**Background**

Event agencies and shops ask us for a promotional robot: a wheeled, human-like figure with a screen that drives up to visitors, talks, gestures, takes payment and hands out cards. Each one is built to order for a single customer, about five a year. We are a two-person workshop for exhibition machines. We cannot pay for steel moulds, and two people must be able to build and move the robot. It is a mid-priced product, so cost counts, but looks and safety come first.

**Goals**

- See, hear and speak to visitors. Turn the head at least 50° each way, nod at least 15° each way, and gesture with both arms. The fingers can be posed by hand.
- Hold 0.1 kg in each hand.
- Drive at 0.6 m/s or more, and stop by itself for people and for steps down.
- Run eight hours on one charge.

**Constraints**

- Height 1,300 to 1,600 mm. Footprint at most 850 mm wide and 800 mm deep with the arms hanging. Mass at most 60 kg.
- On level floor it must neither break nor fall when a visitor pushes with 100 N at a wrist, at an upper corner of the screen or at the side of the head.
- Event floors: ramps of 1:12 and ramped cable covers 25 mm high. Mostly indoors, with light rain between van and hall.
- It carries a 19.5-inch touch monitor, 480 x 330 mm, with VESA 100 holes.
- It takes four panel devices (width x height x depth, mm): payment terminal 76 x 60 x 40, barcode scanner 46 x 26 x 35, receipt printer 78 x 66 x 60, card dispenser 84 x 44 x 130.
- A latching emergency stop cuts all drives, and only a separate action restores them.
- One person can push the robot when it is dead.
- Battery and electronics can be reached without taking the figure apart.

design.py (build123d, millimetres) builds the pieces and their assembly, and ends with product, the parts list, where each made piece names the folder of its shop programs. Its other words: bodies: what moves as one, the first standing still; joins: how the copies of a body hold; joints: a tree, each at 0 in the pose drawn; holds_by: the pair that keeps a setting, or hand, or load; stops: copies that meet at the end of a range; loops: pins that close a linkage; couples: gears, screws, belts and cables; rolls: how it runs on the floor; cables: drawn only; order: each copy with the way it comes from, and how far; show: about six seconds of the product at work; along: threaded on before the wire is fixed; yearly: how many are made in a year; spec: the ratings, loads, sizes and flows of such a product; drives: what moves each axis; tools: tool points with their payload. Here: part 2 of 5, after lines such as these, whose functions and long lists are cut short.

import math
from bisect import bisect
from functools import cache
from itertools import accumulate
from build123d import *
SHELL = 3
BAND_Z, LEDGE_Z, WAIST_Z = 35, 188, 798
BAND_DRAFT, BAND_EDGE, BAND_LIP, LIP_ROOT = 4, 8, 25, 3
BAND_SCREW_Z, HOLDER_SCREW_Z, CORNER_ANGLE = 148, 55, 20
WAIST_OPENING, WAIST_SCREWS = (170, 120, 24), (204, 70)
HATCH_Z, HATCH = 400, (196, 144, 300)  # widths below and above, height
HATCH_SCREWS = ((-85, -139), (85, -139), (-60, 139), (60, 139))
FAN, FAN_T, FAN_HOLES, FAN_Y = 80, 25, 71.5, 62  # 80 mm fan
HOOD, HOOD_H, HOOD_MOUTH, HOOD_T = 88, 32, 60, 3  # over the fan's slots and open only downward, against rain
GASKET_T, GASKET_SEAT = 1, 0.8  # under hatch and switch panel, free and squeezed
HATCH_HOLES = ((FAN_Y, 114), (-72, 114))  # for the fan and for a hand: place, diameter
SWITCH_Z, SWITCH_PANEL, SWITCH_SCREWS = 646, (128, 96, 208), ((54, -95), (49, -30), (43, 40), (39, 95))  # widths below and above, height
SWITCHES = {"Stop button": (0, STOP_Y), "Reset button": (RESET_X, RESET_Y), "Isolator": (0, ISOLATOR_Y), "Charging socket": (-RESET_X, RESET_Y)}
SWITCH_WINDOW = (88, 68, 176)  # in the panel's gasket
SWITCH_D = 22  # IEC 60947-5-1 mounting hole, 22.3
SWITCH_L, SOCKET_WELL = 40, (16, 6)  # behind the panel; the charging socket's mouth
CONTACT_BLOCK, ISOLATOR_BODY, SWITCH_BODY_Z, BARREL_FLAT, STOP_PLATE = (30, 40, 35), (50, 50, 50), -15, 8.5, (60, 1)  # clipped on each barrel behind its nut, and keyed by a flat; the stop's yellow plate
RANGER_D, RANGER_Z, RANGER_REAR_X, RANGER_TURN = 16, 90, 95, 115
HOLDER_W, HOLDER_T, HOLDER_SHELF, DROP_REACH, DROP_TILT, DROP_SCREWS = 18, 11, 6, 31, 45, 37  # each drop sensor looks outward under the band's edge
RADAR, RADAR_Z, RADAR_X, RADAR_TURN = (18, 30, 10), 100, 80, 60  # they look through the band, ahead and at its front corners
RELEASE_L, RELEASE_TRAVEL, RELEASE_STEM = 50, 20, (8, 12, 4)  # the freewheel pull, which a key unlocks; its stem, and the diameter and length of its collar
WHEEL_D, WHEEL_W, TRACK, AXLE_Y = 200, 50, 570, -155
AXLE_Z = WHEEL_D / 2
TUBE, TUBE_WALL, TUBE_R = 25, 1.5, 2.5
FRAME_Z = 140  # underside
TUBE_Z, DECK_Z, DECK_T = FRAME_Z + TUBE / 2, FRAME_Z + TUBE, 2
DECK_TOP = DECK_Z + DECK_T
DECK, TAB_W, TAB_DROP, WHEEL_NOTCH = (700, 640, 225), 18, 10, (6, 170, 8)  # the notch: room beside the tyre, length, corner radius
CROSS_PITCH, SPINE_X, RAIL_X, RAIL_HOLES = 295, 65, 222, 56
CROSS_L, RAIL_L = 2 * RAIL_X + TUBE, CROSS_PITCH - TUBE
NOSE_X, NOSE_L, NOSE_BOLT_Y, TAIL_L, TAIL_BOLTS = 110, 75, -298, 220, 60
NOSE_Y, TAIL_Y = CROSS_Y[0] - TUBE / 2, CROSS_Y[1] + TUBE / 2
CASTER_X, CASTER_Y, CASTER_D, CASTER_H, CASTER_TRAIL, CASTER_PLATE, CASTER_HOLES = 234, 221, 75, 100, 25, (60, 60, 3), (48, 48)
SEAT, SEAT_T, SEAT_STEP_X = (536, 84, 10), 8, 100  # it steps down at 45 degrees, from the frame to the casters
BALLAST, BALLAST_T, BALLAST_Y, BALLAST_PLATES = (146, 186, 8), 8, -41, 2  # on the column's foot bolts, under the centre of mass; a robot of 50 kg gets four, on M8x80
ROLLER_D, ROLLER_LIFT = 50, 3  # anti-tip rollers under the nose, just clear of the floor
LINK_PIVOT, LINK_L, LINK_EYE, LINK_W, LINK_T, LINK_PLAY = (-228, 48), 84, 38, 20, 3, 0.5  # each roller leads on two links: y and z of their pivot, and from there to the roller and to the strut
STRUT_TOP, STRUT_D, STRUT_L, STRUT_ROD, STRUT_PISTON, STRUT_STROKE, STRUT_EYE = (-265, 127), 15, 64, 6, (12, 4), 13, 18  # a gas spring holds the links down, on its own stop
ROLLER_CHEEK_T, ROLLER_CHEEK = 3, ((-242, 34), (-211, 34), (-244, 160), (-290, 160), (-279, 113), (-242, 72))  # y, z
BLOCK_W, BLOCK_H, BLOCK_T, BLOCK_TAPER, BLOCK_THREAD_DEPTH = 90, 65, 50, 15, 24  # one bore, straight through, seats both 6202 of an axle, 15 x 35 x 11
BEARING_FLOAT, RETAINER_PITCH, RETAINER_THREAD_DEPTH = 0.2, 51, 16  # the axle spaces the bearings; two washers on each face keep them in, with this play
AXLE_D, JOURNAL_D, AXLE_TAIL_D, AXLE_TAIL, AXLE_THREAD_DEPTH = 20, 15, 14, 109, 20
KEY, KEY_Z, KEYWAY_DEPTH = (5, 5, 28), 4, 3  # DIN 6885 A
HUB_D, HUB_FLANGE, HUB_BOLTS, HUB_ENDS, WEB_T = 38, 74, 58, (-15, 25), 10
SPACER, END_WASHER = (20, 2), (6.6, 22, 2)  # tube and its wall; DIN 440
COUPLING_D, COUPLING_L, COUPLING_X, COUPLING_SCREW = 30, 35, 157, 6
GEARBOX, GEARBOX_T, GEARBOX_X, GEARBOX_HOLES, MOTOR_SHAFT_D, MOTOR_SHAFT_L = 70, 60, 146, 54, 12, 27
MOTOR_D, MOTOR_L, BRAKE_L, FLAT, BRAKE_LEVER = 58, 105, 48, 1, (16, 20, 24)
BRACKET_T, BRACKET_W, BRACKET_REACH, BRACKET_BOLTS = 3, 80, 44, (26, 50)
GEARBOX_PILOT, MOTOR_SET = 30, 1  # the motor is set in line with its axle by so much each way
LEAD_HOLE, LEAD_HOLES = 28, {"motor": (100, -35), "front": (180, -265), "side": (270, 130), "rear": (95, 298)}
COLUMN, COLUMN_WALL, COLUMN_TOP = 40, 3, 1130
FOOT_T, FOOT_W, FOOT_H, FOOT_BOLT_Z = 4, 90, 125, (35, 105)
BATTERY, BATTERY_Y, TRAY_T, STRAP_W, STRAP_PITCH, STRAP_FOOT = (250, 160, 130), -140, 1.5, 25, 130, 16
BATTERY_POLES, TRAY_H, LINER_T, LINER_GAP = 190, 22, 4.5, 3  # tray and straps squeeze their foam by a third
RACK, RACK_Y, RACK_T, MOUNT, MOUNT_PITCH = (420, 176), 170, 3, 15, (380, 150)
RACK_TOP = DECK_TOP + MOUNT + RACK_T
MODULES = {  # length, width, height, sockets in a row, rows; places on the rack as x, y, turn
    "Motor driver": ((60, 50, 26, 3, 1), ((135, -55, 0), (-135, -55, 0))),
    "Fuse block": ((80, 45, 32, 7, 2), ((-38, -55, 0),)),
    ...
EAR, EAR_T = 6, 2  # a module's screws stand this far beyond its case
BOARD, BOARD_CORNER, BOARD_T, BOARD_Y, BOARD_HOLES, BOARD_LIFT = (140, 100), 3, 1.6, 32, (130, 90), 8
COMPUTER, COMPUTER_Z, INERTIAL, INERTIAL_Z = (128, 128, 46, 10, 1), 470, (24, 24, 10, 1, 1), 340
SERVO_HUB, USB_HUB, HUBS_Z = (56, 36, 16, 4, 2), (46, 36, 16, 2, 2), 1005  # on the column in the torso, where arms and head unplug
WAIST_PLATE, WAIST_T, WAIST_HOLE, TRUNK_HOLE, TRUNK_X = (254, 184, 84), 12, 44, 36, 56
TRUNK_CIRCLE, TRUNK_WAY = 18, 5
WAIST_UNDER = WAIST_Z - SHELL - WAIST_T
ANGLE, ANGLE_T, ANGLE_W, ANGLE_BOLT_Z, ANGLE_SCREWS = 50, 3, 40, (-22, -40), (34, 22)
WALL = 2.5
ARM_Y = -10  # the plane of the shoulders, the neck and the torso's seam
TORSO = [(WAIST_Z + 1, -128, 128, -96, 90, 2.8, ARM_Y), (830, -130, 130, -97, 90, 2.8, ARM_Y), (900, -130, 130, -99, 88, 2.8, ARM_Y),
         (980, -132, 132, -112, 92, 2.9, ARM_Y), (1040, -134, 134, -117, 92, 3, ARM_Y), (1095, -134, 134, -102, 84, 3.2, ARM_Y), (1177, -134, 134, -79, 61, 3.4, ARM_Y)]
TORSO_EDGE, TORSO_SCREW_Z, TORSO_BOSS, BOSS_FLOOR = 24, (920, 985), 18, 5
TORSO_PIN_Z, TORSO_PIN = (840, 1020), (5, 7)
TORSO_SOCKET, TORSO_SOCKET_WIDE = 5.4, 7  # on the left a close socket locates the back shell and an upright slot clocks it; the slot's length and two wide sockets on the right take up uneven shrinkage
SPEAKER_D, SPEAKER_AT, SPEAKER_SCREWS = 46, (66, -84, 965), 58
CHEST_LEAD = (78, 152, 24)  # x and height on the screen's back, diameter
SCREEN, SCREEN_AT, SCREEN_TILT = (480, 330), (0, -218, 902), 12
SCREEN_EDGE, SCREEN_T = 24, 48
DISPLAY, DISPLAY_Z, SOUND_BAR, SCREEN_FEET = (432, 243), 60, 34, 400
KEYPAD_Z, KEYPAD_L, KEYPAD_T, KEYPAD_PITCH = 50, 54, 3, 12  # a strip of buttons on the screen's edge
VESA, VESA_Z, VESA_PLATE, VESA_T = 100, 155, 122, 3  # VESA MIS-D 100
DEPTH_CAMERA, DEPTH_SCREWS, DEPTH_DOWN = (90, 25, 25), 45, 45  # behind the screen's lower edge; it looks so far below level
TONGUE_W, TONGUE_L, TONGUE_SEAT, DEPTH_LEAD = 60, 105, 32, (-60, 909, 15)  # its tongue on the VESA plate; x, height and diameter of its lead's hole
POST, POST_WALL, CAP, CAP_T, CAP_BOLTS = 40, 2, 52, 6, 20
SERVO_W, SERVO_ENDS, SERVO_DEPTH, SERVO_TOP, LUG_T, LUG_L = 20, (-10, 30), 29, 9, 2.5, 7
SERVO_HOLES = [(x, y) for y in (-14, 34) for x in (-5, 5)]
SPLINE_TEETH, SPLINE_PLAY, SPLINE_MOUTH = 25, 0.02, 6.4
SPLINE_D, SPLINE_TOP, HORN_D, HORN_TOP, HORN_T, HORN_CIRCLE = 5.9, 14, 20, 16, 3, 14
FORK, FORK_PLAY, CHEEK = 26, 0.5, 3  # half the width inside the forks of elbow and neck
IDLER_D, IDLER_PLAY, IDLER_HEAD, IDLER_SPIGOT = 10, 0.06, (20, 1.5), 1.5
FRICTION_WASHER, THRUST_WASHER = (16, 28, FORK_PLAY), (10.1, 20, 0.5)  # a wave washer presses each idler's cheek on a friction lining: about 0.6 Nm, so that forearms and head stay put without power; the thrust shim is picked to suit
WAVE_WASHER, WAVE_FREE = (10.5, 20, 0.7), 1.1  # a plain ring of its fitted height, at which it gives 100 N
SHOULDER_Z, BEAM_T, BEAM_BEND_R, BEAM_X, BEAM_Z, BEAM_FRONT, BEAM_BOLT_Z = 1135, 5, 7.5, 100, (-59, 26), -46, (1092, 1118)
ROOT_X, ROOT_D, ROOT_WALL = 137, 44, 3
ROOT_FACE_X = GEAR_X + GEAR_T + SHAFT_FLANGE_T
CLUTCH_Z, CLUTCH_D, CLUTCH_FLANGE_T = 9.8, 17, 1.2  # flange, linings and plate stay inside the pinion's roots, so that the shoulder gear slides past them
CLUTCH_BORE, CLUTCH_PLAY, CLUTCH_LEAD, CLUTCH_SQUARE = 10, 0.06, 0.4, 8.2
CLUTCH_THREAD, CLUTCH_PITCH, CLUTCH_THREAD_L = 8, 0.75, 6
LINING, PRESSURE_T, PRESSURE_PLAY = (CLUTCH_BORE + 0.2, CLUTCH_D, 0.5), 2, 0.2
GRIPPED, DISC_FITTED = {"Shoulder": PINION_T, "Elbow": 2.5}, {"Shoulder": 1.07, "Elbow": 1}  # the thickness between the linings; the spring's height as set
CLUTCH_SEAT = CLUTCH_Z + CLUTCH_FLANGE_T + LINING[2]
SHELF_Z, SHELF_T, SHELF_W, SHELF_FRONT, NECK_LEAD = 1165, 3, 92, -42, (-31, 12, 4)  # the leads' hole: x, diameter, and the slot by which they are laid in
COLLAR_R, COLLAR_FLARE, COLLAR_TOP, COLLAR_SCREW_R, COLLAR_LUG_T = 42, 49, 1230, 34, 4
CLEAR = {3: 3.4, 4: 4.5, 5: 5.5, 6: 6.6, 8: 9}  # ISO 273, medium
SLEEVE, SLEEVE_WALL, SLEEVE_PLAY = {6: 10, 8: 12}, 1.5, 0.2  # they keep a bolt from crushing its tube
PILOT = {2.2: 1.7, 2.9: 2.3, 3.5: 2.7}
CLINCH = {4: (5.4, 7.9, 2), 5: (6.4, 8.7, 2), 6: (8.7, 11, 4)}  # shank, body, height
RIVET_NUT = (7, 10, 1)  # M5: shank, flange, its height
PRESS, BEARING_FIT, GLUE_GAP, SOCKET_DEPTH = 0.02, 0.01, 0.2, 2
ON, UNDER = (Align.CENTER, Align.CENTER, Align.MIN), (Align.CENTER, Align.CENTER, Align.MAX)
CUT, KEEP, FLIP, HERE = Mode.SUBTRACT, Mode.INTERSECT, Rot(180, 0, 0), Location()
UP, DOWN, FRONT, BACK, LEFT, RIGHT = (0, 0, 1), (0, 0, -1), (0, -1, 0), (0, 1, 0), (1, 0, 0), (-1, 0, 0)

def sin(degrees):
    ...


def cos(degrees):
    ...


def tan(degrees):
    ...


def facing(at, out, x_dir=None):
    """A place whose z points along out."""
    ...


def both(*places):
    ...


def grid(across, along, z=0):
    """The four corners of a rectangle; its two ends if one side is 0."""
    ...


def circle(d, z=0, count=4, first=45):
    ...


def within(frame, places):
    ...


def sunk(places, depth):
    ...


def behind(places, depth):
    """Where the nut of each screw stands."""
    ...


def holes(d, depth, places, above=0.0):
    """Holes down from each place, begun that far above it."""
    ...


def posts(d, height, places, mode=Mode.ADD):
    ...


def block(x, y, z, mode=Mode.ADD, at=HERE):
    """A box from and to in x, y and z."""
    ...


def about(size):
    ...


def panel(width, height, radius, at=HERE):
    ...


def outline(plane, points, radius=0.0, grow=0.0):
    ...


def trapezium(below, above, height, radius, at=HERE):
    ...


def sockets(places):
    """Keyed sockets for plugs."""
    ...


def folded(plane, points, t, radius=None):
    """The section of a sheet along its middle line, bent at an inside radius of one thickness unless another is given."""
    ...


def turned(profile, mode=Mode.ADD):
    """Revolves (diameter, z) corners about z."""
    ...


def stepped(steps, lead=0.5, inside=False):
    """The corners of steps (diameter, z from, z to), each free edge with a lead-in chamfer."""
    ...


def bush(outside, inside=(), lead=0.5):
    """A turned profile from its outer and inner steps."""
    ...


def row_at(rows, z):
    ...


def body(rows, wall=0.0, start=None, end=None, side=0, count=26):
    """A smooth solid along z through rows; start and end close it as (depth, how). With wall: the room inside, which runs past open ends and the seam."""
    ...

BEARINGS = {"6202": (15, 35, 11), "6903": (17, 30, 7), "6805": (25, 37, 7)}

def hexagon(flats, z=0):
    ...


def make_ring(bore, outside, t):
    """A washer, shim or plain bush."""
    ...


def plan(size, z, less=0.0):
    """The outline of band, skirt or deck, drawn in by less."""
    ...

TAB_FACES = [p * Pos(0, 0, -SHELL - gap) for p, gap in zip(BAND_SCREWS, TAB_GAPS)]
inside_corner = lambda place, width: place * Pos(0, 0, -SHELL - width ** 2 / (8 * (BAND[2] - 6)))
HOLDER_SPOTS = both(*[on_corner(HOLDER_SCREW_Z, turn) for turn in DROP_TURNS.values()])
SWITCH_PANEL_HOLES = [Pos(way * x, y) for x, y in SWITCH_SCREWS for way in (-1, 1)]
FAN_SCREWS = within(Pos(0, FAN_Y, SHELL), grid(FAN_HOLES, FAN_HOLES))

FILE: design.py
def make_hatch():
    with BuildPart() as part:
        extrude(trapezium(*HATCH, 10), amount=SHELL)
        with BuildSketch():
            for y in range(-30, 31, 10):
                with Locations((0, FAN_Y + y)):
                    SlotOverall(2 * round(math.sqrt(37 ** 2 - y ** 2)), 5)
        extrude(amount=SHELL, mode=CUT)
        holes(CLEAR[4], SHELL, FAN_SCREWS + [Pos(x, y, SHELL) for x, y in HATCH_SCREWS])
    return part.part


def make_hatch_gasket():
    with BuildPart() as part:
        extrude(trapezium(*HATCH, 10), amount=GASKET_T)
        for y, d in HATCH_HOLES:
            posts(d, GASKET_T, [Pos(0, y)], CUT)
        posts(CLEAR[4], GASKET_T, [Pos(x, y) for x, y in HATCH_SCREWS], CUT)
    return part.part


def make_vent_hood():
    d = FAN + HOOD_T
    with BuildPart() as part:
        extrude(panel(HOOD, HOOD, 6), amount=HOOD_T)
        posts(d, HOOD_H, [HERE])
        block(about(HOOD_MOUTH), (-HOOD / 2, 0), (0, HOOD_H))
        posts(d - 2 * WALL, HOOD_H - WALL, [HERE], CUT)
        block(about(HOOD_MOUTH - 2 * WALL), (-HOOD / 2, 0), (0, HOOD_H - WALL), CUT)
        holes(CLEAR[4], HOOD_T, grid(FAN_HOLES, FAN_HOLES, HOOD_T))
    return part.part


def make_fan():
    """Frame and rotor as one piece"""
    with BuildPart() as part:
        extrude(panel(FAN, FAN, 4), amount=FAN_T)
        holes(FAN - 4, FAN_T, [Pos(0, 0, FAN_T)])
        posts(32, FAN_T - 3, [Pos(0, 0, 3)])
        for k in range(4):
            block((14, FAN / 2 - 1), about(3), (FAN_T - 3, FAN_T), at=Rot(0, 0, 90 * k))
        for k in range(7):
            block((14, FAN / 2 - 4), about(16), about(1.2), at=Rot(0, 0, 360 * k / 7) * Pos(0, 0, 11) * Rot(35, 0, 0))
        holes(CLEAR[4], FAN_T, grid(FAN_HOLES, FAN_HOLES, FAN_T))
    return part.part


def make_switch_panel():
    with BuildPart() as part:
        extrude(trapezium(*SWITCH_PANEL, 8), amount=SHELL)
        posts(SWITCH_D + 0.3, SHELL, [Pos(x, y) for x, y in SWITCHES.values()], CUT)
        posts(CLEAR[4], SHELL, SWITCH_PANEL_HOLES, CUT)
    return part.part


def make_switch_gasket():
    with BuildPart() as part:
        extrude(trapezium(*SWITCH_PANEL, 8), amount=GASKET_T)
        extrude(trapezium(*SWITCH_WINDOW, 8), amount=GASKET_T, mode=CUT)
        posts(CLEAR[4], GASKET_T, SWITCH_PANEL_HOLES, CUT)
    return part.part


def panel_barrel(length):
    """The threaded barrel and the bezel of what goes into a 22 mm hole."""
    turned([(0, -length), (SWITCH_D - 2, -length), (SWITCH_D - 2, -14), (SWITCH_D, -14), (SWITCH_D, 0), (29, 0), (28, 5), (0, 5)])
    block(about(SWITCH_D), (BARREL_FLAT, SWITCH_D), (-length, SWITCH_BODY_Z), CUT)


def make_switch(name):
    with BuildPart() as part:
        panel_barrel(SWITCH_L)
        if name == "Stop button":
            turned([(0, 5), (18, 5), (18, 14), (40, 14), (40, 20), (32, 25), (0, 27)])
        elif name == "Reset button":
            posts(20, 7, [HERE])
        elif name == "Isolator":
            extrude(panel(10, 36, 4, Pos(0, 0, 5)), amount=16)
        else:  # its contacts are sleeves, deep in an insulator
            holes(*SOCKET_WELL, [Pos(0, 0, 5)])
            holes(2.5, 12, circle(8, 5 - SOCKET_WELL[1], 3, 90))
            extrude(trapezium(17, 15, 8, 1, Pos(0, 0, -SWITCH_L)), amount=SOCKET_DEPTH, mode=CUT)  # for a keyed plug
    return part.part


def switch_terminals(size):
    """A pair for each of two contacts."""
    return behind(grid(size[0] / 2, size[1] - 10, SWITCH_BODY_Z), size[2])


def make_switch_body(size):
    """Without the latch that holds it on the barrel"""
    with BuildPart() as part:
        extrude(panel(*size[:2], 3, Pos(0, 0, SWITCH_BODY_Z)), amount=-size[2])
        holes(SWITCH_D - 2, RELEASE_L, [HERE])
        block(about(SWITCH_D), (BARREL_FLAT, SWITCH_D / 2), (-RELEASE_L, SWITCH_BODY_Z))
        sockets(switch_terminals(size))
    return part.part


def make_socket_cap():
    """Without its tether"""
    d, depth, wall = SOCKET_WELL[0] + 0.8, SOCKET_WELL[1] - 1, 1.5
    with BuildPart() as part:
        turned([(0, 0), (d - 2 * wall, 0), (d - 2 * wall, -depth), (d - wall, -depth), (d, 1 - depth), (d, 0), (26, 0), (24, 2), (0, 2)])
    return part.part


RELEASE_COLLAR_Z = 10 - RELEASE_L


def make_release_body():
    stem, collar, length = RELEASE_STEM
    with BuildPart() as part:
        panel_barrel(RELEASE_L)
        holes(stem + 0.1, 5 - RELEASE_COLLAR_Z, [Pos(0, 0, 5)])
        posts(collar + 0.1, length + RELEASE_TRAVEL, [Pos(0, 0, RELEASE_COLLAR_Z)], CUT)
    return part.part


def make_release_knob():
    stem, collar, length = RELEASE_STEM
    z = RELEASE_COLLAR_Z
    with BuildPart() as part:
        turned([(0, z), (collar, z), (collar, z + length), (stem, z + length), (stem, 6), (14, 6), (14, 12), (30, 14), (30, 17), (26, 19), (0, 19)])
        block(about(2.4), about(9), (13, 19), CUT)  # keyhole
    return part.part


def make_panel_nut():
    with BuildPart() as part:
        extrude(hexagon(26), amount=5)
        holes(SWITCH_D, 5, [Pos(0, 0, 5)])
    return part.part


def make_ranger():
    with BuildPart() as part:
        turned([(0, -20), (RANGER_D - 2, -20), (RANGER_D, -18), (RANGER_D, 0), (20, 0), (18, 1.5), (12, 1.5), (12, 1), (0, 1)])
    return part.part


HOLDER_LEVEL = Rot(BAND_DRAFT - 90, 0, 0)  # upright again, from the slope of the band
HOLDERS = [inside_corner(p, HOLDER_W) * HOLDER_LEVEL for p in HOLDER_SPOTS]
HOLDER_EYE = Pos(0, DROP_REACH) * Rot(180 - DROP_TILT, 0, 0)
DROP_SENSOR = (29.5, 13, 13)


def make_sensor_holder():
    """From its screw, with y inward."""
    edge = BAND_Z - HOLDER_SCREW_Z + SHELL * sin(BAND_DRAFT) - 0.2
    slope = HOLDER_LEVEL.inverse()
    side = [(-5, edge), (1, edge), (HOLDER_T, -5), (HOLDER_T, 6), (DROP_REACH - 3, 6), (DROP_REACH + 3, 0), (DROP_REACH + 3, 6), (DROP_REACH - 3, 13), (-5, 13)]
    with BuildPart() as part:
        extrude(outline(Plane.YZ, side), amount=HOLDER_W / 2, both=True)
        split(bisect_by=Plane(slope), keep=Keep.BOTTOM)
        block(about(HOLDER_W), (-4, 1), (edge - 2.8, edge))  # a lip under the band keeps it from turning
        block(about(DROP_SCREWS + 8), about(DROP_SENSOR[1]), (-HOLDER_SHELF, 0), at=HOLDER_EYE)
        holes(5, HOLDER_T + 2, [slope], 1)
        holes(PILOT[2.9], HOLDER_SHELF, within(HOLDER_EYE, grid(DROP_SCREWS, 0)))
    return part.part


RADAR_SOCKET = facing((0, RADAR[1] / 2, -RADAR[2] / 2), BACK)


def make_radar():
    """From its face."""
    with BuildPart() as part:
        extrude(panel(*RADAR[:2], 2), amount=-RADAR[2])
        sockets([RADAR_SOCKET])
    return part.part


def make_drop_sensor():
    with BuildPart() as part:
        extrude(panel(DROP_SCREWS + 7.5, 7.5, 3.5), amount=1.5)
        Box(*DROP_SENSOR, align=ON)
        holes(7, 1, grid(19, 0, DROP_SENSOR[2]))
        holes(3.2, 1.5, grid(DROP_SCREWS, 0, 1.5))
    return part.part


# ======================================================================== frame and deck
def tube(size, wall, radius, length):
    """Square tube along z, from 0."""
    extrude(panel(size, size, radius), amount=length)
    extrude(panel(size - 2 * wall, size - 2 * wall, radius - wall), amount=length, mode=CUT)


def sleeved(size, across, wall, places):
    """A bolt's holes across a tube; the near one takes its sleeve."""
    holes(CLEAR[size], across, places)
    holes(SLEEVE[size] + SLEEVE_PLAY, wall, places)


def make_sleeve(size, length):
    with BuildPart() as part:
        posts(SLEEVE[size], length, [HERE])
        posts(SLEEVE[size] - 2 * SLEEVE_WALL, length, [HERE], CUT)
    return part.part


def make_cross_tube():
    with BuildPart() as part:
        tube(TUBE, TUBE_WALL, TUBE_R, CROSS_L)
    return part.part


on_tube = lambda *along: [facing((0, TUBE / 2, z), BACK) for z in along]
RAIL_HOLES_AT = on_tube(*[(RAIL_L - AXLE_Y) / 2 + s for s in about(RAIL_HOLES)])  # over the axle; under the column, a rail lies end for end
NOSE_HOLES_AT = on_tube(NOSE_Y - NOSE_BOLT_Y)
TAIL_HOLES_AT = on_tube(*[CASTER_Y - TAIL_Y + s for s in about(TAIL_BOLTS)])


def make_rail():
    with BuildPart() as part:
        tube(TUBE, TUBE_WALL, TUBE_R, RAIL_L)
        sleeved(8, TUBE, TUBE_WALL, RAIL_HOLES_AT)
    return part.part


def make_nose_tube():
    with BuildPart() as part:
        tube(TUBE, TUBE_WALL, TUBE_R, NOSE_L)
        sleeved(6, TUBE, TUBE_WALL, NOSE_HOLES_AT)
    return part.part


def make_tail_tube():
    with BuildPart() as part:
        tube(TUBE, TUBE_WALL, TUBE_R, TAIL_L)
        sleeved(6, TUBE, TUBE_WALL, TAIL_HOLES_AT)
    return part.part


SEAT_STEP = FRAME_Z - SEAT_T - CASTER_H
SEAT_CASTER_THREADS = [caster * p for caster in grid(2 * CASTER_X, 0, SEAT_T) for p in grid(*CASTER_HOLES)]
SEAT_FRAME_THREADS = grid(2 * SPINE_X, TAIL_BOLTS, SEAT_STEP + SEAT_T)


def make_caster_seat():
    half = [(SEAT_STEP_X, SEAT_STEP + SEAT_T / 2), (SEAT_STEP_X + SEAT_STEP, SEAT_T / 2), (SEAT[0] / 2, SEAT_T / 2)]
    with BuildPart() as part:
        extrude(folded(Plane.XZ, [*[(-x, z) for x, z in half[::-1]], *half], SEAT_T), amount=SEAT[1] / 2, both=True)
        fillet([edge for end in (0, -1) for edge in part.edges().filter_by(Axis.Z).group_by(Axis.X)[end]], SEAT[2])
        holes(6, SEAT_T, SEAT_CASTER_THREADS + SEAT_FRAME_THREADS)
    return part.part


def make_ballast_plate():
    with BuildPart() as part:
        extrude(panel(*BALLAST), amount=BALLAST_T)
        holes(CLEAR[8], BALLAST_T, within(Pos(0, -BALLAST_Y), grid(2 * SPINE_X, RAIL_HOLES, BALLAST_T)))
    return part.part


LINK_SLOPE = math.degrees(math.asin((LINK_PIVOT[1] - ROLLER_LIFT - ROLLER_D / 2) / LINK_L))
LINK_SPAN = TUBE + 2 * (ROLLER_CHEEK_T + LINK_PLAY)
LINK_AT, STRUT_TOP_AT = facing((NOSE_X, *LINK_PIVOT), LEFT) * Rot(0, 0, LINK_SLOPE), facing((NOSE_X, *STRUT_TOP), LEFT)
LINK_HOLES = [Pos(-x, 0) for x in (LINK_L, LINK_EYE, 0)]  # roller, strut, pivot
ROLLER_AT, STRUT_FOOT_AT, _ = within(LINK_AT, LINK_HOLES)
STRUT_REACH, STRUT_BASE = ((STRUT_TOP_AT.position - at.position).length for at in (STRUT_FOOT_AT, LINK_AT))
STRUT_AT = facing(STRUT_TOP_AT.position, STRUT_TOP_AT.position - STRUT_FOOT_AT.position)
STRUT_GLAND_Z = 4 - STRUT_L
link_angle = lambda strut: math.degrees(math.acos((LINK_EYE ** 2 + STRUT_BASE ** 2 - strut ** 2) / (2 * LINK_EYE * STRUT_BASE)))
LINK_SWING = link_angle(STRUT_REACH) - link_angle(STRUT_REACH - STRUT_STROKE)


def make_roller_cheek():
    with BuildPart() as part:
        extrude(outline(Plane.XY, ROLLER_CHEEK, 6), amount=ROLLER_CHEEK_T, dir=UP)
        posts(SLEEVE[8] + 0.3, ROLLER_CHEEK_T, [Pos(*LINK_PIVOT)], CUT)
        posts(CLEAR[8], ROLLER_CHEEK_T, [Pos(*STRUT_TOP)], CUT)
    return part.part


def make_roller_link():
    """From its pivot."""
    with BuildPart() as part:
        with BuildSketch(), Locations((-LINK_L / 2, 0)):
            SlotCenterToCenter(LINK_L, LINK_W)
        extrude(amount=LINK_T)
        posts(CLEAR[8], LINK_T, LINK_HOLES, CUT)
    return part.part


def strut_eye(z):
    """An eye with a wide plain bush, which turns on a sleeve."""
    width = TUBE - 0.6
    end = facing((-width / 2, 0, z), LEFT)
    posts(STRUT_EYE, width, [end])
    posts(SLEEVE[8] + 0.2, width, [end], CUT)


def make_strut_body():
    """From its upper eye."""
    with BuildPart() as part:
        turned(bush([(STRUT_D, -STRUT_L, 0)]))
        strut_eye(0)
        posts(STRUT_ROD + 0.1, STRUT_GLAND_Z + STRUT_L, [Pos(0, 0, -STRUT_L)], CUT)
        posts(STRUT_PISTON[0] + 0.1, STRUT_PISTON[1] + STRUT_STROKE, [Pos(0, 0, STRUT_GLAND_Z)], CUT)
    return part.part


def make_strut_rod():
    with BuildPart() as part:
        posts(STRUT_ROD, STRUT_REACH + STRUT_GLAND_Z, [Pos(0, 0, -STRUT_REACH)])
        posts(*STRUT_PISTON, [Pos(0, 0, STRUT_GLAND_Z)])
        strut_eye(-STRUT_REACH)
    return part.part


def make_roller():
    half = [(SLEEVE[8] + 0.2, LINK_SPAN / 2 - 0.3), (20, LINK_SPAN / 2 - 0.3), (22, 13), (ROLLER_D - 6, 13), (ROLLER_D, 8)]
    with BuildPart() as part:
        turned([*half, *[(d, -z) for d, z in half[::-1]]])
    return part.part


BLOCK_BOLTS = both(*[Pos(RAIL_X, AXLE_Y + y, DECK_TOP) for y in about(RAIL_HOLES)])
FOOT_BOLTS = grid(2 * SPINE_X, RAIL_HOLES, DECK_TOP)
NOSE_BOLTS = within(Pos(0, NOSE_BOLT_Y), grid(2 * NOSE_X, 0, DECK_TOP))
DECK_BOLTS = NOSE_BOLTS + within(Pos(0, CASTER_Y), grid(2 * SPINE_X, TAIL_BOLTS, DECK_TOP))
MOTOR_BOLTS = both(*[Pos(GEARBOX_X + BRACKET_BOLTS[0], AXLE_Y + y, DECK_TOP) for y in about(BRACKET_BOLTS[1])])
STRAP_SPAN = BATTERY[0] + 2 * (TRAY_T + STRAP_FOOT)
STRAP_BOLTS = within(Pos(0, BATTERY_Y, DECK_TOP), grid(STRAP_SPAN, STRAP_PITCH))
MOUNTS = within(Pos(0, RACK_Y, DECK_TOP), grid(*MOUNT_PITCH))
GROMMETS = both(*[Pos(x, y, DECK_TOP) for x, y in LEAD_HOLES.values()])

def make_deck():
    middle = DECK_Z + DECK_T / 2
    with BuildPart() as part:
        extrude(plan(DECK, DECK_Z), amount=DECK_T)
        for face in TAB_FACES:
            tab = Plane(face * Pos(0, 0, -DECK_T / 2))
            knee = tab.origin + tab.y_dir * ((middle - tab.origin.Z) / tab.y_dir.Z)
            section_plane = Plane(knee, x_dir=(tab.z_dir.X, tab.z_dir.Y, 0), z_dir=-tab.x_dir)
            leg = (knee - tab.origin).length + TAB_DROP
            extrude(folded(section_plane, [(-25, 0), (0, 0), (leg * sin(BAND_DRAFT), -leg * cos(BAND_DRAFT))], DECK_T), amount=TAB_W / 2, both=True)
        for x in about(TRACK + WHEEL_W):
            extrude(panel(2 * (WHEEL_W + WHEEL_NOTCH[0]), *WHEEL_NOTCH[1:], Pos(x, AXLE_Y, DECK_Z)), amount=DECK_T, mode=CUT)
        fillet([e for e in part.edges().filter_by(Axis.Z) if abs(e.center().X) > TRACK / 2 and abs(abs(e.center().Y - AXLE_Y) - WHEEL_NOTCH[1] / 2) < 0.01], WHEEL_NOTCH[2])
        holes(CLINCH[5][0], DECK_T + 1, TAB_FACES, 1)
        holes(CLINCH[5][0], DECK_T, STRAP_BOLTS)
        holes(CLEAR[8], DECK_T, BLOCK_BOLTS + FOOT_BOLTS)
        holes(CLEAR[6], DECK_T, DECK_BOLTS + MOTOR_BOLTS)
        holes(CLINCH[4][0], DECK_T, MOUNTS)
        holes(LEAD_HOLE, DECK_T, GROMMETS)
    return part.part


def make_grommet(hole, t):
    bore, lip = round(0.75 * hole), hole + 4
    with BuildPart() as part:
        turned([(bore, -t - 3), (hole - 1, -t - 3), (1.08 * hole, -t), (hole, -t), (hole, 0), (lip, 0), (lip - 2, 2), (bore, 2)])
    return part.part


def make_caster_plate():
    t = CASTER_PLATE[2]
    with BuildPart() as part:
        extrude(panel(*CASTER_PLATE[:2], 6), amount=-t)
        turned([(0, -t), (46, -t), (46, -8), (12, -8), (12, -16), (20, -16), (20, -19), (0, -19)])
        holes(CLEAR[6], t, grid(*CASTER_HOLES))
    return part.part


CASTER_AXLE = facing((0, CASTER_TRAIL, CASTER_D / 2 - CASTER_H), LEFT)


def make_caster_fork():
    z = CASTER_AXLE.position.Z
    with BuildPart() as part:
        turned([(12.1, -8.1), (52, -8.1), (52, -15.9), (12.1, -15.9)])
        for x in (-16.5, 14):
            extrude(outline(Plane.YZ.offset(x), [(-20, -11), (20, -11), (CASTER_TRAIL + 12, z - 10), (CASTER_TRAIL - 10, z - 10)], 4), amount=2.5, dir=LEFT)
        posts(8, 33, sunk([CASTER_AXLE], 16.5))
    return part.part


def make_caster_wheel():
    with BuildPart() as part:
        half = [(8.1, 13.8), (20, 13.8), (22, 5), (52, 5), (54, 12), (CASTER_D - 8, 12), (CASTER_D, 7)]
        turned([*half, *[(d, -z) for d, z in half[::-1]]])
    return part.part


# ======================================================================== wheel drives, with z outward along the axle from the wheel's middle
BLOCK_TOP = FRAME_Z - AXLE_Z
BLOCK_THREADS = [facing((x, BLOCK_TOP, -BLOCK_T / 2), BACK) for x in about(RAIL_HOLES)]
RETAINER_THREADS = grid(RETAINER_PITCH, 0) + behind(grid(RETAINER_PITCH, 0), BLOCK_T)
BLOCK_SEAT = BEARINGS["6202"][1] - BEARING_FIT


def make_bearing_block():
    """From its outer face."""
    foot = BLOCK_W / 2 - BLOCK_H * tan(BLOCK_TAPER)
    with BuildPart() as part:
        extrude(outline(Plane.XY, [(-foot, BLOCK_TOP - BLOCK_H), (foot, BLOCK_TOP - BLOCK_H), (BLOCK_W / 2, BLOCK_TOP), (-BLOCK_W / 2, BLOCK_TOP)]), amount=-BLOCK_T)
        turned([(0, -BLOCK_T), *stepped([(BLOCK_SEAT, -BLOCK_T, 0)], inside=True), (0, 0)], CUT)
        holes(8, BLOCK_THREAD_DEPTH, BLOCK_THREADS)
        holes(6, RETAINER_THREAD_DEPTH, RETAINER_THREADS)
    return part.part


AXLE_BEARING_W = BEARINGS["6202"][2]
AXLE_SHOULDERS = [RAIL_X - TRACK / 2 + z for z in about(BLOCK_T - 2 * (BEARING_FLOAT + AXLE_BEARING_W))]
AXLE_JOURNALS, AXLE_END = (AXLE_SHOULDERS[0] - AXLE_BEARING_W - 1, AXLE_SHOULDERS[1] + AXLE_BEARING_W + 1), HUB_ENDS[1] - 1
AXLE_STEPS = [(AXLE_TAIL_D - PRESS, -AXLE_TAIL, AXLE_JOURNALS[0]), (JOURNAL_D + BEARING_FIT, AXLE_JOURNALS[0], AXLE_SHOULDERS[0]), (AXLE_D, *AXLE_SHOULDERS),
              (JOURNAL_D + BEARING_FIT, AXLE_SHOULDERS[1], AXLE_JOURNALS[1]), (JOURNAL_D - PRESS, AXLE_JOURNALS[1] + 1, AXLE_END)]
AXLE_FLAT_L, CENTRE_DEPTH = 16, 2.5
KEY_SEAT = facing((0, JOURNAL_D / 2 - KEYWAY_DEPTH, KEY_Z), BACK, UP)
SPACER_L = HUB_ENDS[0] - AXLE_SHOULDERS[1] - AXLE_BEARING_W


def key_outline(at=HERE):
    with BuildSketch(Plane(at)) as sketch:
        SlotOverall(KEY[2], KEY[0])
    return sketch.sketch


def make_axle():
    with BuildPart() as part:
        turned(bush(AXLE_STEPS))
        with Locations(Pos(0, 0, -AXLE_TAIL)):
            Cone(CENTRE_DEPTH * tan(30), 0, CENTRE_DEPTH, align=ON, mode=CUT)
        holes(6, AXLE_THREAD_DEPTH, [Pos(0, 0, AXLE_END)])  # its screw draws hub, spacer and bearing against the shoulder
        extrude(key_outline(KEY_SEAT), amount=KEY[1], mode=CUT)
        block(about(AXLE_D), (AXLE_TAIL_D / 2 - FLAT, AXLE_D), (-AXLE_TAIL, AXLE_FLAT_L - AXLE_TAIL), CUT)
    return part.part


def make_axle_spacer():
    return make_ring(SPACER[0] - 2 * SPACER[1], SPACER[0], SPACER_L)


def make_key():
    with BuildPart() as part:
        extrude(key_outline(), amount=KEY[1])
    return part.part


HUB_STEPS = [(HUB_FLANGE, HUB_ENDS[0], -WEB_T / 2), (HUB_D - 0.1, -WEB_T / 2, HUB_ENDS[1])], [(JOURNAL_D, *HUB_ENDS)]
HUB_KEYWAY = JOURNAL_D / 2 - KEYWAY_DEPTH + KEY[1] + 0.3


def make_wheel_hub():
    with BuildPart() as part:
        turned(bush(*HUB_STEPS))
        block(about(KEY[0]), (0, HUB_KEYWAY), HUB_ENDS, CUT)
        holes(6, WEB_T, circle(HUB_BOLTS, -WEB_T / 2))
    return part.part


RIM_D = WHEEL_D - 50


def make_wheel_rim():
    half = [(HUB_D, WEB_T / 2), (96, WEB_T / 2), (104, 2), (RIM_D - 16, 2), (RIM_D - 8, WHEEL_W / 2 - 2), (RIM_D, WHEEL_W / 2 - 2)]
    with BuildPart() as part:
        turned([*half, *[(d, -z) for d, z in half[::-1]]])
        holes(CLEAR[6], WEB_T, circle(HUB_BOLTS, WEB_T / 2))
    return part.part


def make_tyre():
    with BuildPart() as part:
        posts(WHEEL_D, WHEEL_W, [Pos(0, 0, -WHEEL_W / 2)])
        fillet(part.edges().filter_by(GeomType.CIRCLE), 14)
        posts(RIM_D, WHEEL_W, [Pos(0, 0, -WHEEL_W / 2)], CUT)
    return part.part


COUPLING_THREADS = [facing((0, COUPLING_D / 2, z), BACK) for z in (COUPLING_SCREW, COUPLING_L - COUPLING_SCREW)]


def make_coupling():
    """Both hubs and the spider as one piece"""
    third = COUPLING_L / 3
    with BuildPart() as part:
        turned(bush([(COUPLING_D, 0, third), (COUPLING_D - 2, third, 2 * third), (COUPLING_D, 2 * third, COUPLING_L)], [(MOTOR_SHAFT_D, 0, COUPLING_L / 2), (AXLE_TAIL_D, COUPLING_L / 2, COUPLING_L)]))
        holes(5, COUPLING_D / 2, COUPLING_THREADS)
    return part.part


MOTOR_AXIS = facing((0, GEARBOX / 2, -GEARBOX_T / 2), BACK)
TERMINAL_BOX, TERMINAL_BOX_AT = (60, 28, 24), Pos(0, LEAD_HOLES["motor"][1] - AXLE_Y, LEAD_HOLES["motor"][0] - GEARBOX_X)
BRAKE_LEVER_AT = Pos(0, GEARBOX / 2 + MOTOR_L + BRAKE_L / 2, -(GEARBOX_T + MOTOR_D) / 2)


def make_gearmotor():
    with BuildPart() as part:
        extrude(panel(GEARBOX, GEARBOX, 6), amount=-GEARBOX_T)
        posts(GEARBOX_PILOT, 2, [HERE])
        posts(MOTOR_D, MOTOR_L, [MOTOR_AXIS])
        posts(MOTOR_D - 10, MOTOR_L + BRAKE_L, [MOTOR_AXIS])  # brake and encoder
        block(*map(about, BRAKE_LEVER), at=BRAKE_LEVER_AT)  # the brake's hand release, which a cable pulls
        block(*map(about, TERMINAL_BOX), at=TERMINAL_BOX_AT)
        sockets(within(TERMINAL_BOX_AT, both(*[facing((TERMINAL_BOX[0] / 2, y, 0), LEFT) for y in about(11)])))
        holes(MOTOR_SHAFT_D + 0.06, 30, [HERE], 2)
        holes(5, 14, grid(GEARBOX_HOLES, GEARBOX_HOLES))
    return part.part


def make_gearmotor_shaft():
    with BuildPart() as part:
        turned(bush([(MOTOR_SHAFT_D, -29.9, MOTOR_SHAFT_L)]))
        block(about(MOTOR_SHAFT_D), (MOTOR_SHAFT_D / 2 - FLAT, MOTOR_SHAFT_D), (8, MOTOR_SHAFT_L), CUT)
    return part.part


def make_motor_bracket():
    """From the middle of the gearbox's face."""
    top = DECK_Z - AXLE_Z
    with BuildPart() as part:
        extrude(folded(Plane.XZ, [(BRACKET_T / 2, -BRACKET_W / 2), (BRACKET_T / 2, top - BRACKET_T / 2), (BRACKET_REACH, top - BRACKET_T / 2)], BRACKET_T), amount=BRACKET_W / 2, both=True)
        face = facing((BRACKET_T, 0, 0), LEFT)
        holes(GEARBOX_PILOT + 3 * MOTOR_SET, BRACKET_T, [face])
        with BuildSketch(Plane(face)), GridLocations(GEARBOX_HOLES, GEARBOX_HOLES, 2, 2):
            SlotCenterToCenter(2 * MOTOR_SET, CLEAR[5], rotation=90)
        extrude(amount=-BRACKET_T, mode=CUT)
        holes(CLINCH[6][0], BRACKET_T, within(Pos(BRACKET_BOLTS[0], 0, top), grid(0, BRACKET_BOLTS[1])))
    return part.part


# ======================================================================== column, battery and electrics
SCREEN_FRAME = Pos(SCREEN_AT) * Rot(-SCREEN_TILT, 0, 0)
VESA_AT = SCREEN_FRAME * facing((0, SCREEN_T, VESA_Z), BACK)
CHEST_LEAD_AT = SCREEN_FRAME * facing((CHEST_LEAD[0], SCREEN_T, CHEST_LEAD[1]), BACK)
POST_END = (VESA_AT * Pos(0, 0, VESA_T)).position
POST_L = -COLUMN / 2 - CAP_T - POST_END.Y
COLUMN_FRAME = Pos(0, 0, DECK_TOP)
COLUMN_FOOT_HOLES = [facing((COLUMN / 2, 0, DECK_TOP + z), LEFT) for z in FOOT_BOLT_Z]
on_column = lambda heights, side=1: [facing((0, side * COLUMN / 2, z), (0, side, 0)) for z in heights]
COLUMN_HOLES = {"Waist": on_column(WAIST_UNDER + z for z in ANGLE_BOLT_Z), "Post": on_column(POST_END.Z + z for z in about(CAP_BOLTS)), "Beam": on_column(BEAM_BOLT_Z)}
COLUMN_SLEEVES = COLUMN_HOLES["Waist"] + COLUMN_HOLES["Beam"] + behind(COLUMN_HOLES["Post"], COLUMN)
TORSO_THREADS = on_column(TORSO_SCREW_Z, -1) + on_column(TORSO_SCREW_Z)
COMPUTER_AT, INERTIAL_AT = (facing((0, COLUMN / 2, z), BACK, UP) for z in (COMPUTER_Z, INERTIAL_Z))
SERVO_HUB_AT, USB_HUB_AT = (facing((side * COLUMN / 2, 0, HUBS_Z), (side, 0, 0), UP) for side in (1, -1))
RACK_AT = Pos(0, RACK_Y, RACK_TOP)


def ears(size):
    return grid(size[0] + 2 * EAR, 0)


def on_rack(name):
    return [Pos(x, y) * Rot(0, 0, turn) for x, y, turn in MODULES[name][1]]


MODULE_THREADS = [p * ear for name, (size, _) in MODULES.items() for p in on_rack(name) for ear in ears(size)]
COMPUTER_THREADS = within(COMPUTER_AT, ears(COMPUTER)) + within(INERTIAL_AT, ears(INERTIAL))
HUB_THREADS = within(SERVO_HUB_AT, ears(SERVO_HUB)) + within(USB_HUB_AT, ears(USB_HUB))
COLUMN_THREADS = COMPUTER_THREADS + HUB_THREADS
BOARD_POSTS = within(Pos(0, BOARD_Y), grid(*BOARD_HOLES))


def make_column():
    down = COLUMN_FRAME.inverse()
    with BuildPart() as part:
        tube(COLUMN, COLUMN_WALL, COLUMN_WALL + 0.5, COLUMN_TOP - DECK_TOP)
        sleeved(8, COLUMN, COLUMN_WALL, within(down, COLUMN_FOOT_HOLES))
        sleeved(6, COLUMN, COLUMN_WALL, within(down, COLUMN_SLEEVES))
        holes(RIVET_NUT[0], COLUMN_WALL, within(down, TORSO_THREADS))
        holes(3, COLUMN_WALL, within(down, COLUMN_THREADS))
    return part.part


def make_column_foot():
    x = COLUMN / 2 + FOOT_T / 2
    with BuildPart() as part:
        extrude(folded(Plane.XZ, [(x, FOOT_H), (x, FOOT_T / 2), (SPINE_X + 16, FOOT_T / 2)], FOOT_T), amount=FOOT_W / 2, both=True)
        for side in (-1, 1):
            extrude(outline(Plane.YZ, [(side * FOOT_W / 2, 30), (side * FOOT_W / 2, FOOT_H), (side * COLUMN / 2, FOOT_H)]), amount=COLUMN, dir=LEFT, mode=CUT)
        holes(CLEAR[8], FOOT_T, [facing((COLUMN / 2 + FOOT_T, 0, z), LEFT) for z in FOOT_BOLT_Z] + within(Pos(SPINE_X, 0), grid(0, RAIL_HOLES, FOOT_T)))
    return part.part


def make_battery():
    with BuildPart() as part:
        extrude(panel(*BATTERY[:2], 8), amount=BATTERY[2])
        fillet(part.edges().group_by(Axis.Z)[0] + part.edges().group_by(Axis.Z)[-1], 6)
        posts(16, 8, grid(BATTERY_POLES, 0, BATTERY[2]))
        block(about(44), about(22), (BATTERY[2], BATTERY[2] + 8))  # main fuse and charging port
    return part.part


def make_battery_tray():
    y = (BATTERY[1] + TRAY_T) / 2 + LINER_GAP
    with BuildPart() as part:
        extrude(folded(Plane.YZ, [(-y, TRAY_H), (-y, TRAY_T / 2), (y, TRAY_T / 2), (y, TRAY_H)], TRAY_T), amount=STRAP_SPAN / 2 + 10, both=True)
        holes(CLEAR[5], TRAY_T, grid(STRAP_SPAN, STRAP_PITCH, TRAY_T))
        extrude(panel(BATTERY[0] - 60, BATTERY[1] - 60, 15), amount=TRAY_T, mode=CUT)
    return part.part


def make_battery_strap():
    x, toe, top = (BATTERY[0] + TRAY_T) / 2 + LINER_GAP, STRAP_SPAN / 2 + 10, BATTERY[2] + LINER_GAP + TRAY_T / 2
    with BuildPart() as part:
        extrude(folded(Plane.XZ, [(-toe, TRAY_T / 2), (-x, TRAY_T / 2), (-x, top), (x, top), (x, TRAY_T / 2), (toe, TRAY_T / 2)], TRAY_T), amount=STRAP_W / 2, both=True)
        holes(CLEAR[5], TRAY_T, grid(STRAP_SPAN, 0, TRAY_T))
    return part.part


def make_tray_liner():
    y = BATTERY[1] / 2 + LINER_GAP
    with BuildPart() as part:
        block(about(BATTERY[0] - 30), (y - LINER_T, y), (TRAY_H - 15, TRAY_H))
    return part.part


def make_strap_liner():
    x, top = (size + LINER_GAP - LINER_T / 2 for size in (BATTERY[0] / 2, BATTERY[2]))
    with BuildPart() as part:
        extrude(folded(Plane.XZ, [(-x, 10), (-x, top), (x, top), (x, 10)], LINER_T), amount=STRAP_W / 2, both=True)
    return part.part


def make_rubber_mount():
    with BuildPart() as part:
        posts(MOUNT, MOUNT, [HERE])
        posts(4, 6, [FLIP])
        holes(4, 6, [Pos(0, 0, MOUNT)])
    return part.part


def make_rack():
    y = (RACK[1] + RACK_T) / 2 + RACK_T
    with BuildPart() as part:
        extrude(folded(Plane.YZ, [(-y, -MOUNT), (-y, -RACK_T / 2), (y, -RACK_T / 2), (y, -MOUNT)], RACK_T), amount=RACK[0] / 2, both=True)
        holes(CLEAR[4], RACK_T, grid(*MOUNT_PITCH))
        holes(3, RACK_T, MODULE_THREADS)
        holes(4.2, RACK_T, BOARD_POSTS)
    return part.part


def module_sockets(size):
    length, width, height, count, rows = size
    return [Pos((k + 0.5 - count / 2) * (length - 6) / count, (row - 0.5) * width / 2, height) for row in range(rows) for k in range(count)]


def make_module(size, fins=False):
    """A cased unit with two fixing ears and its sockets."""
    length, width, height = size[:3]
    with BuildPart() as part:
        extrude(panel(length + 4 * EAR, min(width, 24), 3), amount=EAR_T)
        extrude(panel(length, width, 3), amount=height)
        holes(CLEAR[3], EAR_T, sunk(ears(size), -EAR_T))
        if fins:
            with GridLocations(8, 1, int(length // 8) - 1, 1), Locations((0, width / 4, height)):
                Box(3, width / 2, 8, mode=CUT)
        sockets(module_sockets(size))
    return part.part


def make_controller_board():
    with BuildPart() as part:
        extrude(panel(*BOARD, BOARD_CORNER), amount=BOARD_T)
        holes(3.2, BOARD_T, grid(*BOARD_HOLES, BOARD_T))
    return part.part


ANGLE_HOLES = within(Pos(0, COLUMN / 2 + ANGLE_SCREWS[0]), grid(ANGLE_SCREWS[1], 0))
WAIST_PILOTS = [Rot(0, 0, turn) * p for turn in (0, 180) for p in ANGLE_HOLES] + grid(*WAIST_SCREWS)


def make_waist_plate():
    with BuildPart() as part:
        extrude(panel(*WAIST_PLATE), amount=WAIST_T)
        extrude(panel(WAIST_HOLE, WAIST_HOLE, 5), amount=WAIST_T, mode=CUT)
        posts(TRUNK_HOLE, WAIST_T, grid(2 * TRUNK_X, 0), CUT)
        posts(PILOT[3.5], WAIST_T, WAIST_PILOTS, CUT)
    return part.part


TRUNK_WAYS = [HERE, *circle(TRUNK_CIRCLE, count=6, first=0)]


def make_trunk_grommet():
    """It takes the weight of the cables; its split and the lips that grip them are left off"""
    d, low = TRUNK_HOLE, -WAIST_T
    with BuildPart() as part:
        turned([(0, low - 3), (d - 1, low - 3), (d + 2, low), (d, low), (d, 0), (d + 6, 0), (d + 4, 2), (0, 2)])
        holes(TRUNK_WAY, WAIST_T + 3, TRUNK_WAYS, 2)
    return part.part


def make_waist_angle():
    y = COLUMN / 2 + ANGLE_T / 2
    with BuildPart() as part:
        extrude(folded(Plane.YZ, [(y, -ANGLE), (y, -ANGLE_T / 2), (COLUMN / 2 + ANGLE, -ANGLE_T / 2)], ANGLE_T), amount=ANGLE_W / 2, both=True)
        holes(CLEAR[6], ANGLE_T, sunk(on_column(ANGLE_BOLT_Z), -ANGLE_T))
        holes(4, ANGLE_T, ANGLE_HOLES)
    return part.part


# ======================================================================== torso and screen
SHOULDER_AT = Pos(0, ARM_Y, SHOULDER_Z)
SPEAKERS = both(facing(SPEAKER_AT, BACK))
TORSO_PINS = both(*[facing((row_at(TORSO, z)[2] - 7.5, ARM_Y, z), BACK) for z in TORSO_PIN_Z])


def make_torso(side):
    """The front (-1) or back (1) shell; both bear on the column."""
    seats = sunk(on_column(TORSO_SCREW_Z, side), -RIVET_NUT[2])
    with BuildPart() as room:
        add(body(TORSO, WALL, end=(TORSO_EDGE, "flat"), side=side, count=32))
        posts(TORSO_BOSS, 110, seats, CUT)
        posts(13, 14, TORSO_PINS if side > 0 else behind(TORSO_PINS, 0), CUT)
        if side < 0:
            holes(SPEAKER_D + 4, 40, SPEAKERS)
            holes(9, 40, [p * q for p in SPEAKERS for q in grid(0, SPEAKER_SCREWS - 2)])
            with Locations(*SPEAKERS):
                Cylinder(SPEAKER_D / 2 - 2, 6, align=UNDER)
    with BuildPart() as part:
        add(body(TORSO, end=(TORSO_EDGE, "flat"), side=side, count=32))
        add(room.part, mode=CUT)
        posts(CLEAR[5], 120, seats, CUT)
        posts(11, 120, sunk(seats, -BOSS_FLOOR), CUT)
        posts(2 * COLLAR_R + 1, 30, [Pos(0, ARM_Y, SHELF_Z)], CUT)
        posts(ROOT_D + 3, 20, both(SHOULDER_AT * facing((ROOT_FACE_X, 0, 0), LEFT)), CUT)
        if side > 0:
            (locating, clocking, *floating), depth = TORSO_PINS, TORSO_PIN[1] + 1
            posts(TORSO_SOCKET, depth, [locating], CUT)
            with BuildSketch(Plane(clocking)):
                SlotOverall(TORSO_SOCKET_WIDE, TORSO_SOCKET, rotation=90)
            extrude(amount=depth, mode=CUT)
            posts(TORSO_SOCKET_WIDE, depth, floating, CUT)
        else:
            for pin in TORSO_PINS:
                with Locations(pin):
                    Cone(TORSO_PIN[0] / 2, TORSO_PIN[0] / 2 - 0.4, TORSO_PIN[1], align=ON)
            extrude(panel(CAP + 4, CAP + 4, 3, facing((0, -80, POST_END.Z), FRONT)), amount=60, mode=CUT)
            posts(CHEST_LEAD[2], 60, [CHEST_LEAD_AT], CUT)
            posts(DEPTH_LEAD[2], 40, [facing((DEPTH_LEAD[0], -80, DEPTH_LEAD[1]), FRONT)], CUT)
            for speaker in SPEAKERS:
                for y in (-14, -7, 0, 7, 14):
                    extrude(panel(2 * round(math.sqrt(20 ** 2 - y ** 2)), 3.5, 1.5, speaker * Pos(0, y)), amount=-40, mode=CUT)
                holes(PILOT[2.9], 10, within(speaker, grid(0, SPEAKER_SCREWS - 2)))
    return part.part


def make_speaker():
    with BuildPart() as part:
        extrude(panel(12, SPEAKER_SCREWS + 8, 5), amount=1.5)
        turned([(0, 6), (SPEAKER_D - 6, 0), (SPEAKER_D + 2, 0), (SPEAKER_D + 2, 3), (28, 12), (28, 22), (0, 22)])
        holes(CLEAR[3], 1.5, grid(0, SPEAKER_SCREWS - 2, 1.5))
    return part.part


def on_screen(z, y=0):
    return facing((0, y, z), BACK, RIGHT)


SCREEN_SOCKETS = within(CHEST_LEAD_AT, grid(11, 0))


def make_screen_case():
    """From the middle of its lower front edge."""
    width, height = SCREEN
    keypad = facing((width / 2, 11, KEYPAD_Z), LEFT)
    with BuildPart() as part:
        extrude(panel(width, height, 7, on_screen(height / 2)), amount=SCREEN_EDGE)
        chamfer(part.faces().sort_by(Axis.Y)[-1].edges(), 4)
        loft([panel(width - 30, height - 40, 20, on_screen(height / 2, SCREEN_EDGE)), panel(290, 190, 20, on_screen(VESA_Z, SCREEN_T))])
        block(about(DISPLAY[0]), (0, 5), (DISPLAY_Z, DISPLAY_Z + DISPLAY[1]), CUT)
        block(about(width), (0, 3), (0, SOUND_BAR), CUT)
        posts(9, 2, [on_screen(height - 13)], CUT)  # webcam
        for x in about(SCREEN_FEET):
            block((x - 16, x + 16), (5, 18), (-5, 0))
        extrude(panel(12, KEYPAD_L, 3, keypad), amount=KEYPAD_T)
        posts(7, 1, within(keypad, [Pos(0, k * KEYPAD_PITCH, KEYPAD_T) for k in (-1.5, -0.5, 0.5, 1.5)]))
        holes(4, 10, within(on_screen(VESA_Z, SCREEN_T), grid(VESA, VESA)))
        sockets(within(SCREEN_FRAME.inverse(), SCREEN_SOCKETS))
    return part.part


def make_screen_glass():
    with BuildPart() as part:
        block(about(DISPLAY[0]), (2.5, 5), (DISPLAY_Z, DISPLAY_Z + DISPLAY[1]))
    return part.part


def make_sound_bar():
    with BuildPart() as part:
        extrude(panel(*SCREEN, 7, on_screen(SCREEN[1] / 2)), amount=3)
        block(about(SCREEN[0]), (0, 3), (0, SOUND_BAR), KEEP)
    return part.part


TONGUE_KNEE = Pos(0, TONGUE_L, VESA_T / 2) * Rot(90 - DEPTH_DOWN + SCREEN_TILT, 0, 0)
DEPTH_AT = TONGUE_KNEE * Pos(0, TONGUE_SEAT, -VESA_T / 2) * FLIP
DEPTH_HOLES = behind(grid(DEPTH_SCREWS, 0), 0)
DEPTH_SOCKET = facing((-DEPTH_CAMERA[0] / 2, 0, DEPTH_CAMERA[2] / 2), RIGHT)


def make_vesa_plate():
    """With y down the screen."""
    tip = (TONGUE_KNEE * Pos(0, TONGUE_SEAT + DEPTH_CAMERA[1] / 2, 0)).position
    with BuildPart() as part:
        extrude(panel(VESA_PLATE, VESA_PLATE, 8), amount=VESA_T)
        extrude(folded(Plane.YZ, [(0, VESA_T / 2), (TONGUE_L, VESA_T / 2), (tip.Y, tip.Z)], VESA_T), amount=TONGUE_W / 2, both=True)
        holes(CLEAR[4], VESA_T, grid(VESA, VESA, VESA_T))
        holes(CLEAR[3], VESA_T, within(DEPTH_AT, grid(DEPTH_SCREWS, 0)))
    return part.part


def make_depth_camera():
    """From the middle of its back."""
    width, height, depth = DEPTH_CAMERA
    with BuildPart() as part:
        extrude(panel(width, height, 6), amount=depth)
        holes(9, 1, [Pos(x, 0, depth) for x in (-32, -17, 4, 33)])  # colour, infrared, projector, infrared
        holes(3, 4, DEPTH_HOLES)
        sockets([DEPTH_SOCKET])
    return part.part


def make_screen_post():
    with BuildPart() as part:
        tube(POST, POST_WALL, POST_WALL + 1, POST_L + POST)
        split(bisect_by=Plane(Pos(0, 0, POST_L) * Rot(-SCREEN_TILT, 0, 0)), keep=Keep.BOTTOM)
    return part.part


def make_post_cap():
    with BuildPart() as part:
        extrude(panel(CAP, CAP, 4), amount=CAP_T)
        holes(6, CAP_T, grid(0, CAP_BOLTS, CAP_T))
    return part.part


# ======================================================================== servos
SERVO_LUGS = [Pos(x, y) for x, y in SERVO_HOLES]
FORK_SERVO = facing((FORK - HORN_TOP, 0, 0), LEFT)  # in the elbow and in the head
HORN_SCREWS = within(facing((FORK + CHEEK, 0, 0), LEFT), circle(HORN_CIRCLE))
IDLER_AT, IDLER_SEAT = (facing((x, 0, 0), RIGHT) for x in (-FORK - CHEEK, FORK_PLAY - FORK))

def make_servo_case():
    with BuildPart() as part:
        extrude(panel(SERVO_W, SERVO_ENDS[1] - SERVO_ENDS[0], 1.5, Pos(0, sum(SERVO_ENDS) / 2, SERVO_TOP)), amount=-SERVO_TOP - SERVO_DEPTH)
        block(about(SERVO_W - 1), (SERVO_ENDS[0] - LUG_L, SERVO_ENDS[1] + LUG_L), (-LUG_T, 0))
        posts(12, SERVO_TOP + 0.5, [HERE])
        holes(SPLINE_D + 0.06, 12, [Pos(0, 0, SERVO_TOP + 0.5)])
        holes(CLEAR[3], LUG_T, SERVO_LUGS)
    return part.part


def spline(z, play=0.0):
    radii = (SPLINE_D / 2 - 0.03 + play, SPLINE_D / 2 - 0.3 + play) * SPLINE_TEETH
    return outline(Plane.XY.offset(z), [(r * cos(180 * k / SPLINE_TEETH), r * sin(180 * k / SPLINE_TEETH)) for k, r in enumerate(radii)])


def make_servo_output(horn):
    with BuildPart() as part:
        if horn:
            under = HORN_TOP - HORN_T
            turned([(0, -2.4), (SPLINE_D, -2.4), (SPLINE_D, SERVO_TOP + 0.6), (9, SERVO_TOP + 0.6), (9, under), (HORN_D, under), (HORN_D, HORN_TOP), (6, HORN_TOP), (6, under + 1), (0, under + 1)])
            holes(3, HORN_T, circle(HORN_CIRCLE, HORN_TOP))
        else:
            turned(bush([(SPLINE_D, -2.4, SERVO_TOP + 1)], lead=0.3))
            extrude(spline(SERVO_TOP), amount=SPLINE_TOP - SERVO_TOP)
            holes(3, 6, [Pos(0, 0, SPLINE_TOP)])
    return part.part


def servo_window(at, z):
    block(about(SERVO_W + 0.6), (SERVO_ENDS[0] - 0.3, SERVO_ENDS[1] + 0.3), z, CUT, at)


def servo_seat(at):
    """The pocket, screw holes and idler's seat of a servo in a printed tongue; the slot for its lead runs out to the pocket's mouth."""
    servo, end, floor = at * FORK_SERVO, SERVO_ENDS[1], -SERVO_DEPTH - 0.4
    servo_window(servo, (floor, 0))
    block(about(6.5), (end, end + 2.2), (floor, 0), CUT, servo)
    block(about(4), (end, end + LUG_L + 1), (floor, 0), CUT, servo)
    holes(PILOT[2.9], 9, within(servo * Pos(0, 0, -LUG_T), SERVO_LUGS))
    holes(IDLER_D + 0.4, IDLER_SPIGOT, [at * IDLER_SEAT])  # the bush finds the horn's axis before its screw is tightened
    holes(5, 8, [at * IDLER_SEAT])


THRUST_Z = FORK_PLAY + CHEEK
IDLER_L = THRUST_Z + THRUST_WASHER[2] + WAVE_WASHER[2]
IDLER_STEPS, IDLER_BORE = [(IDLER_D - IDLER_PLAY, -IDLER_SPIGOT, IDLER_L), (IDLER_HEAD[0], IDLER_L, IDLER_L + IDLER_HEAD[1])], 4.2


def make_idler_bush():
    """Let into the tongue opposite the horn and screwed to it; the fork's cheek turns on it, and its head bears on the wave washer."""
    with BuildPart() as part:
        turned(bush(IDLER_STEPS, lead=0.3))
        holes(IDLER_BORE, IDLER_STEPS[1][2] + IDLER_SPIGOT, [Pos(0, 0, IDLER_STEPS[1][2])])
    return part.part


# ======================================================================== slip clutches
def clutch_hub_steps(joint):
    """Flange, journal and thread; the journal ends below the pressure plate's face."""
    flange, journal = CLUTCH_Z + CLUTCH_FLANGE_T, CLUTCH_SEAT + GRIPPED[joint] + PRESSURE_T
    return [(CLUTCH_D, CLUTCH_Z, flange), (CLUTCH_BORE - CLUTCH_PLAY, flange, journal), (CLUTCH_THREAD, journal, journal + CLUTCH_THREAD_L)]


def clutch_hub_profile(joint):
    (d, low, high), *shank = clutch_hub_steps(joint)
    return [(d, low), (d, high), (shank[0][0], high), *stepped(shank, CLUTCH_LEAD)[2:]]


def clutch_top(joint):
    return clutch_hub_steps(joint)[-1][2]
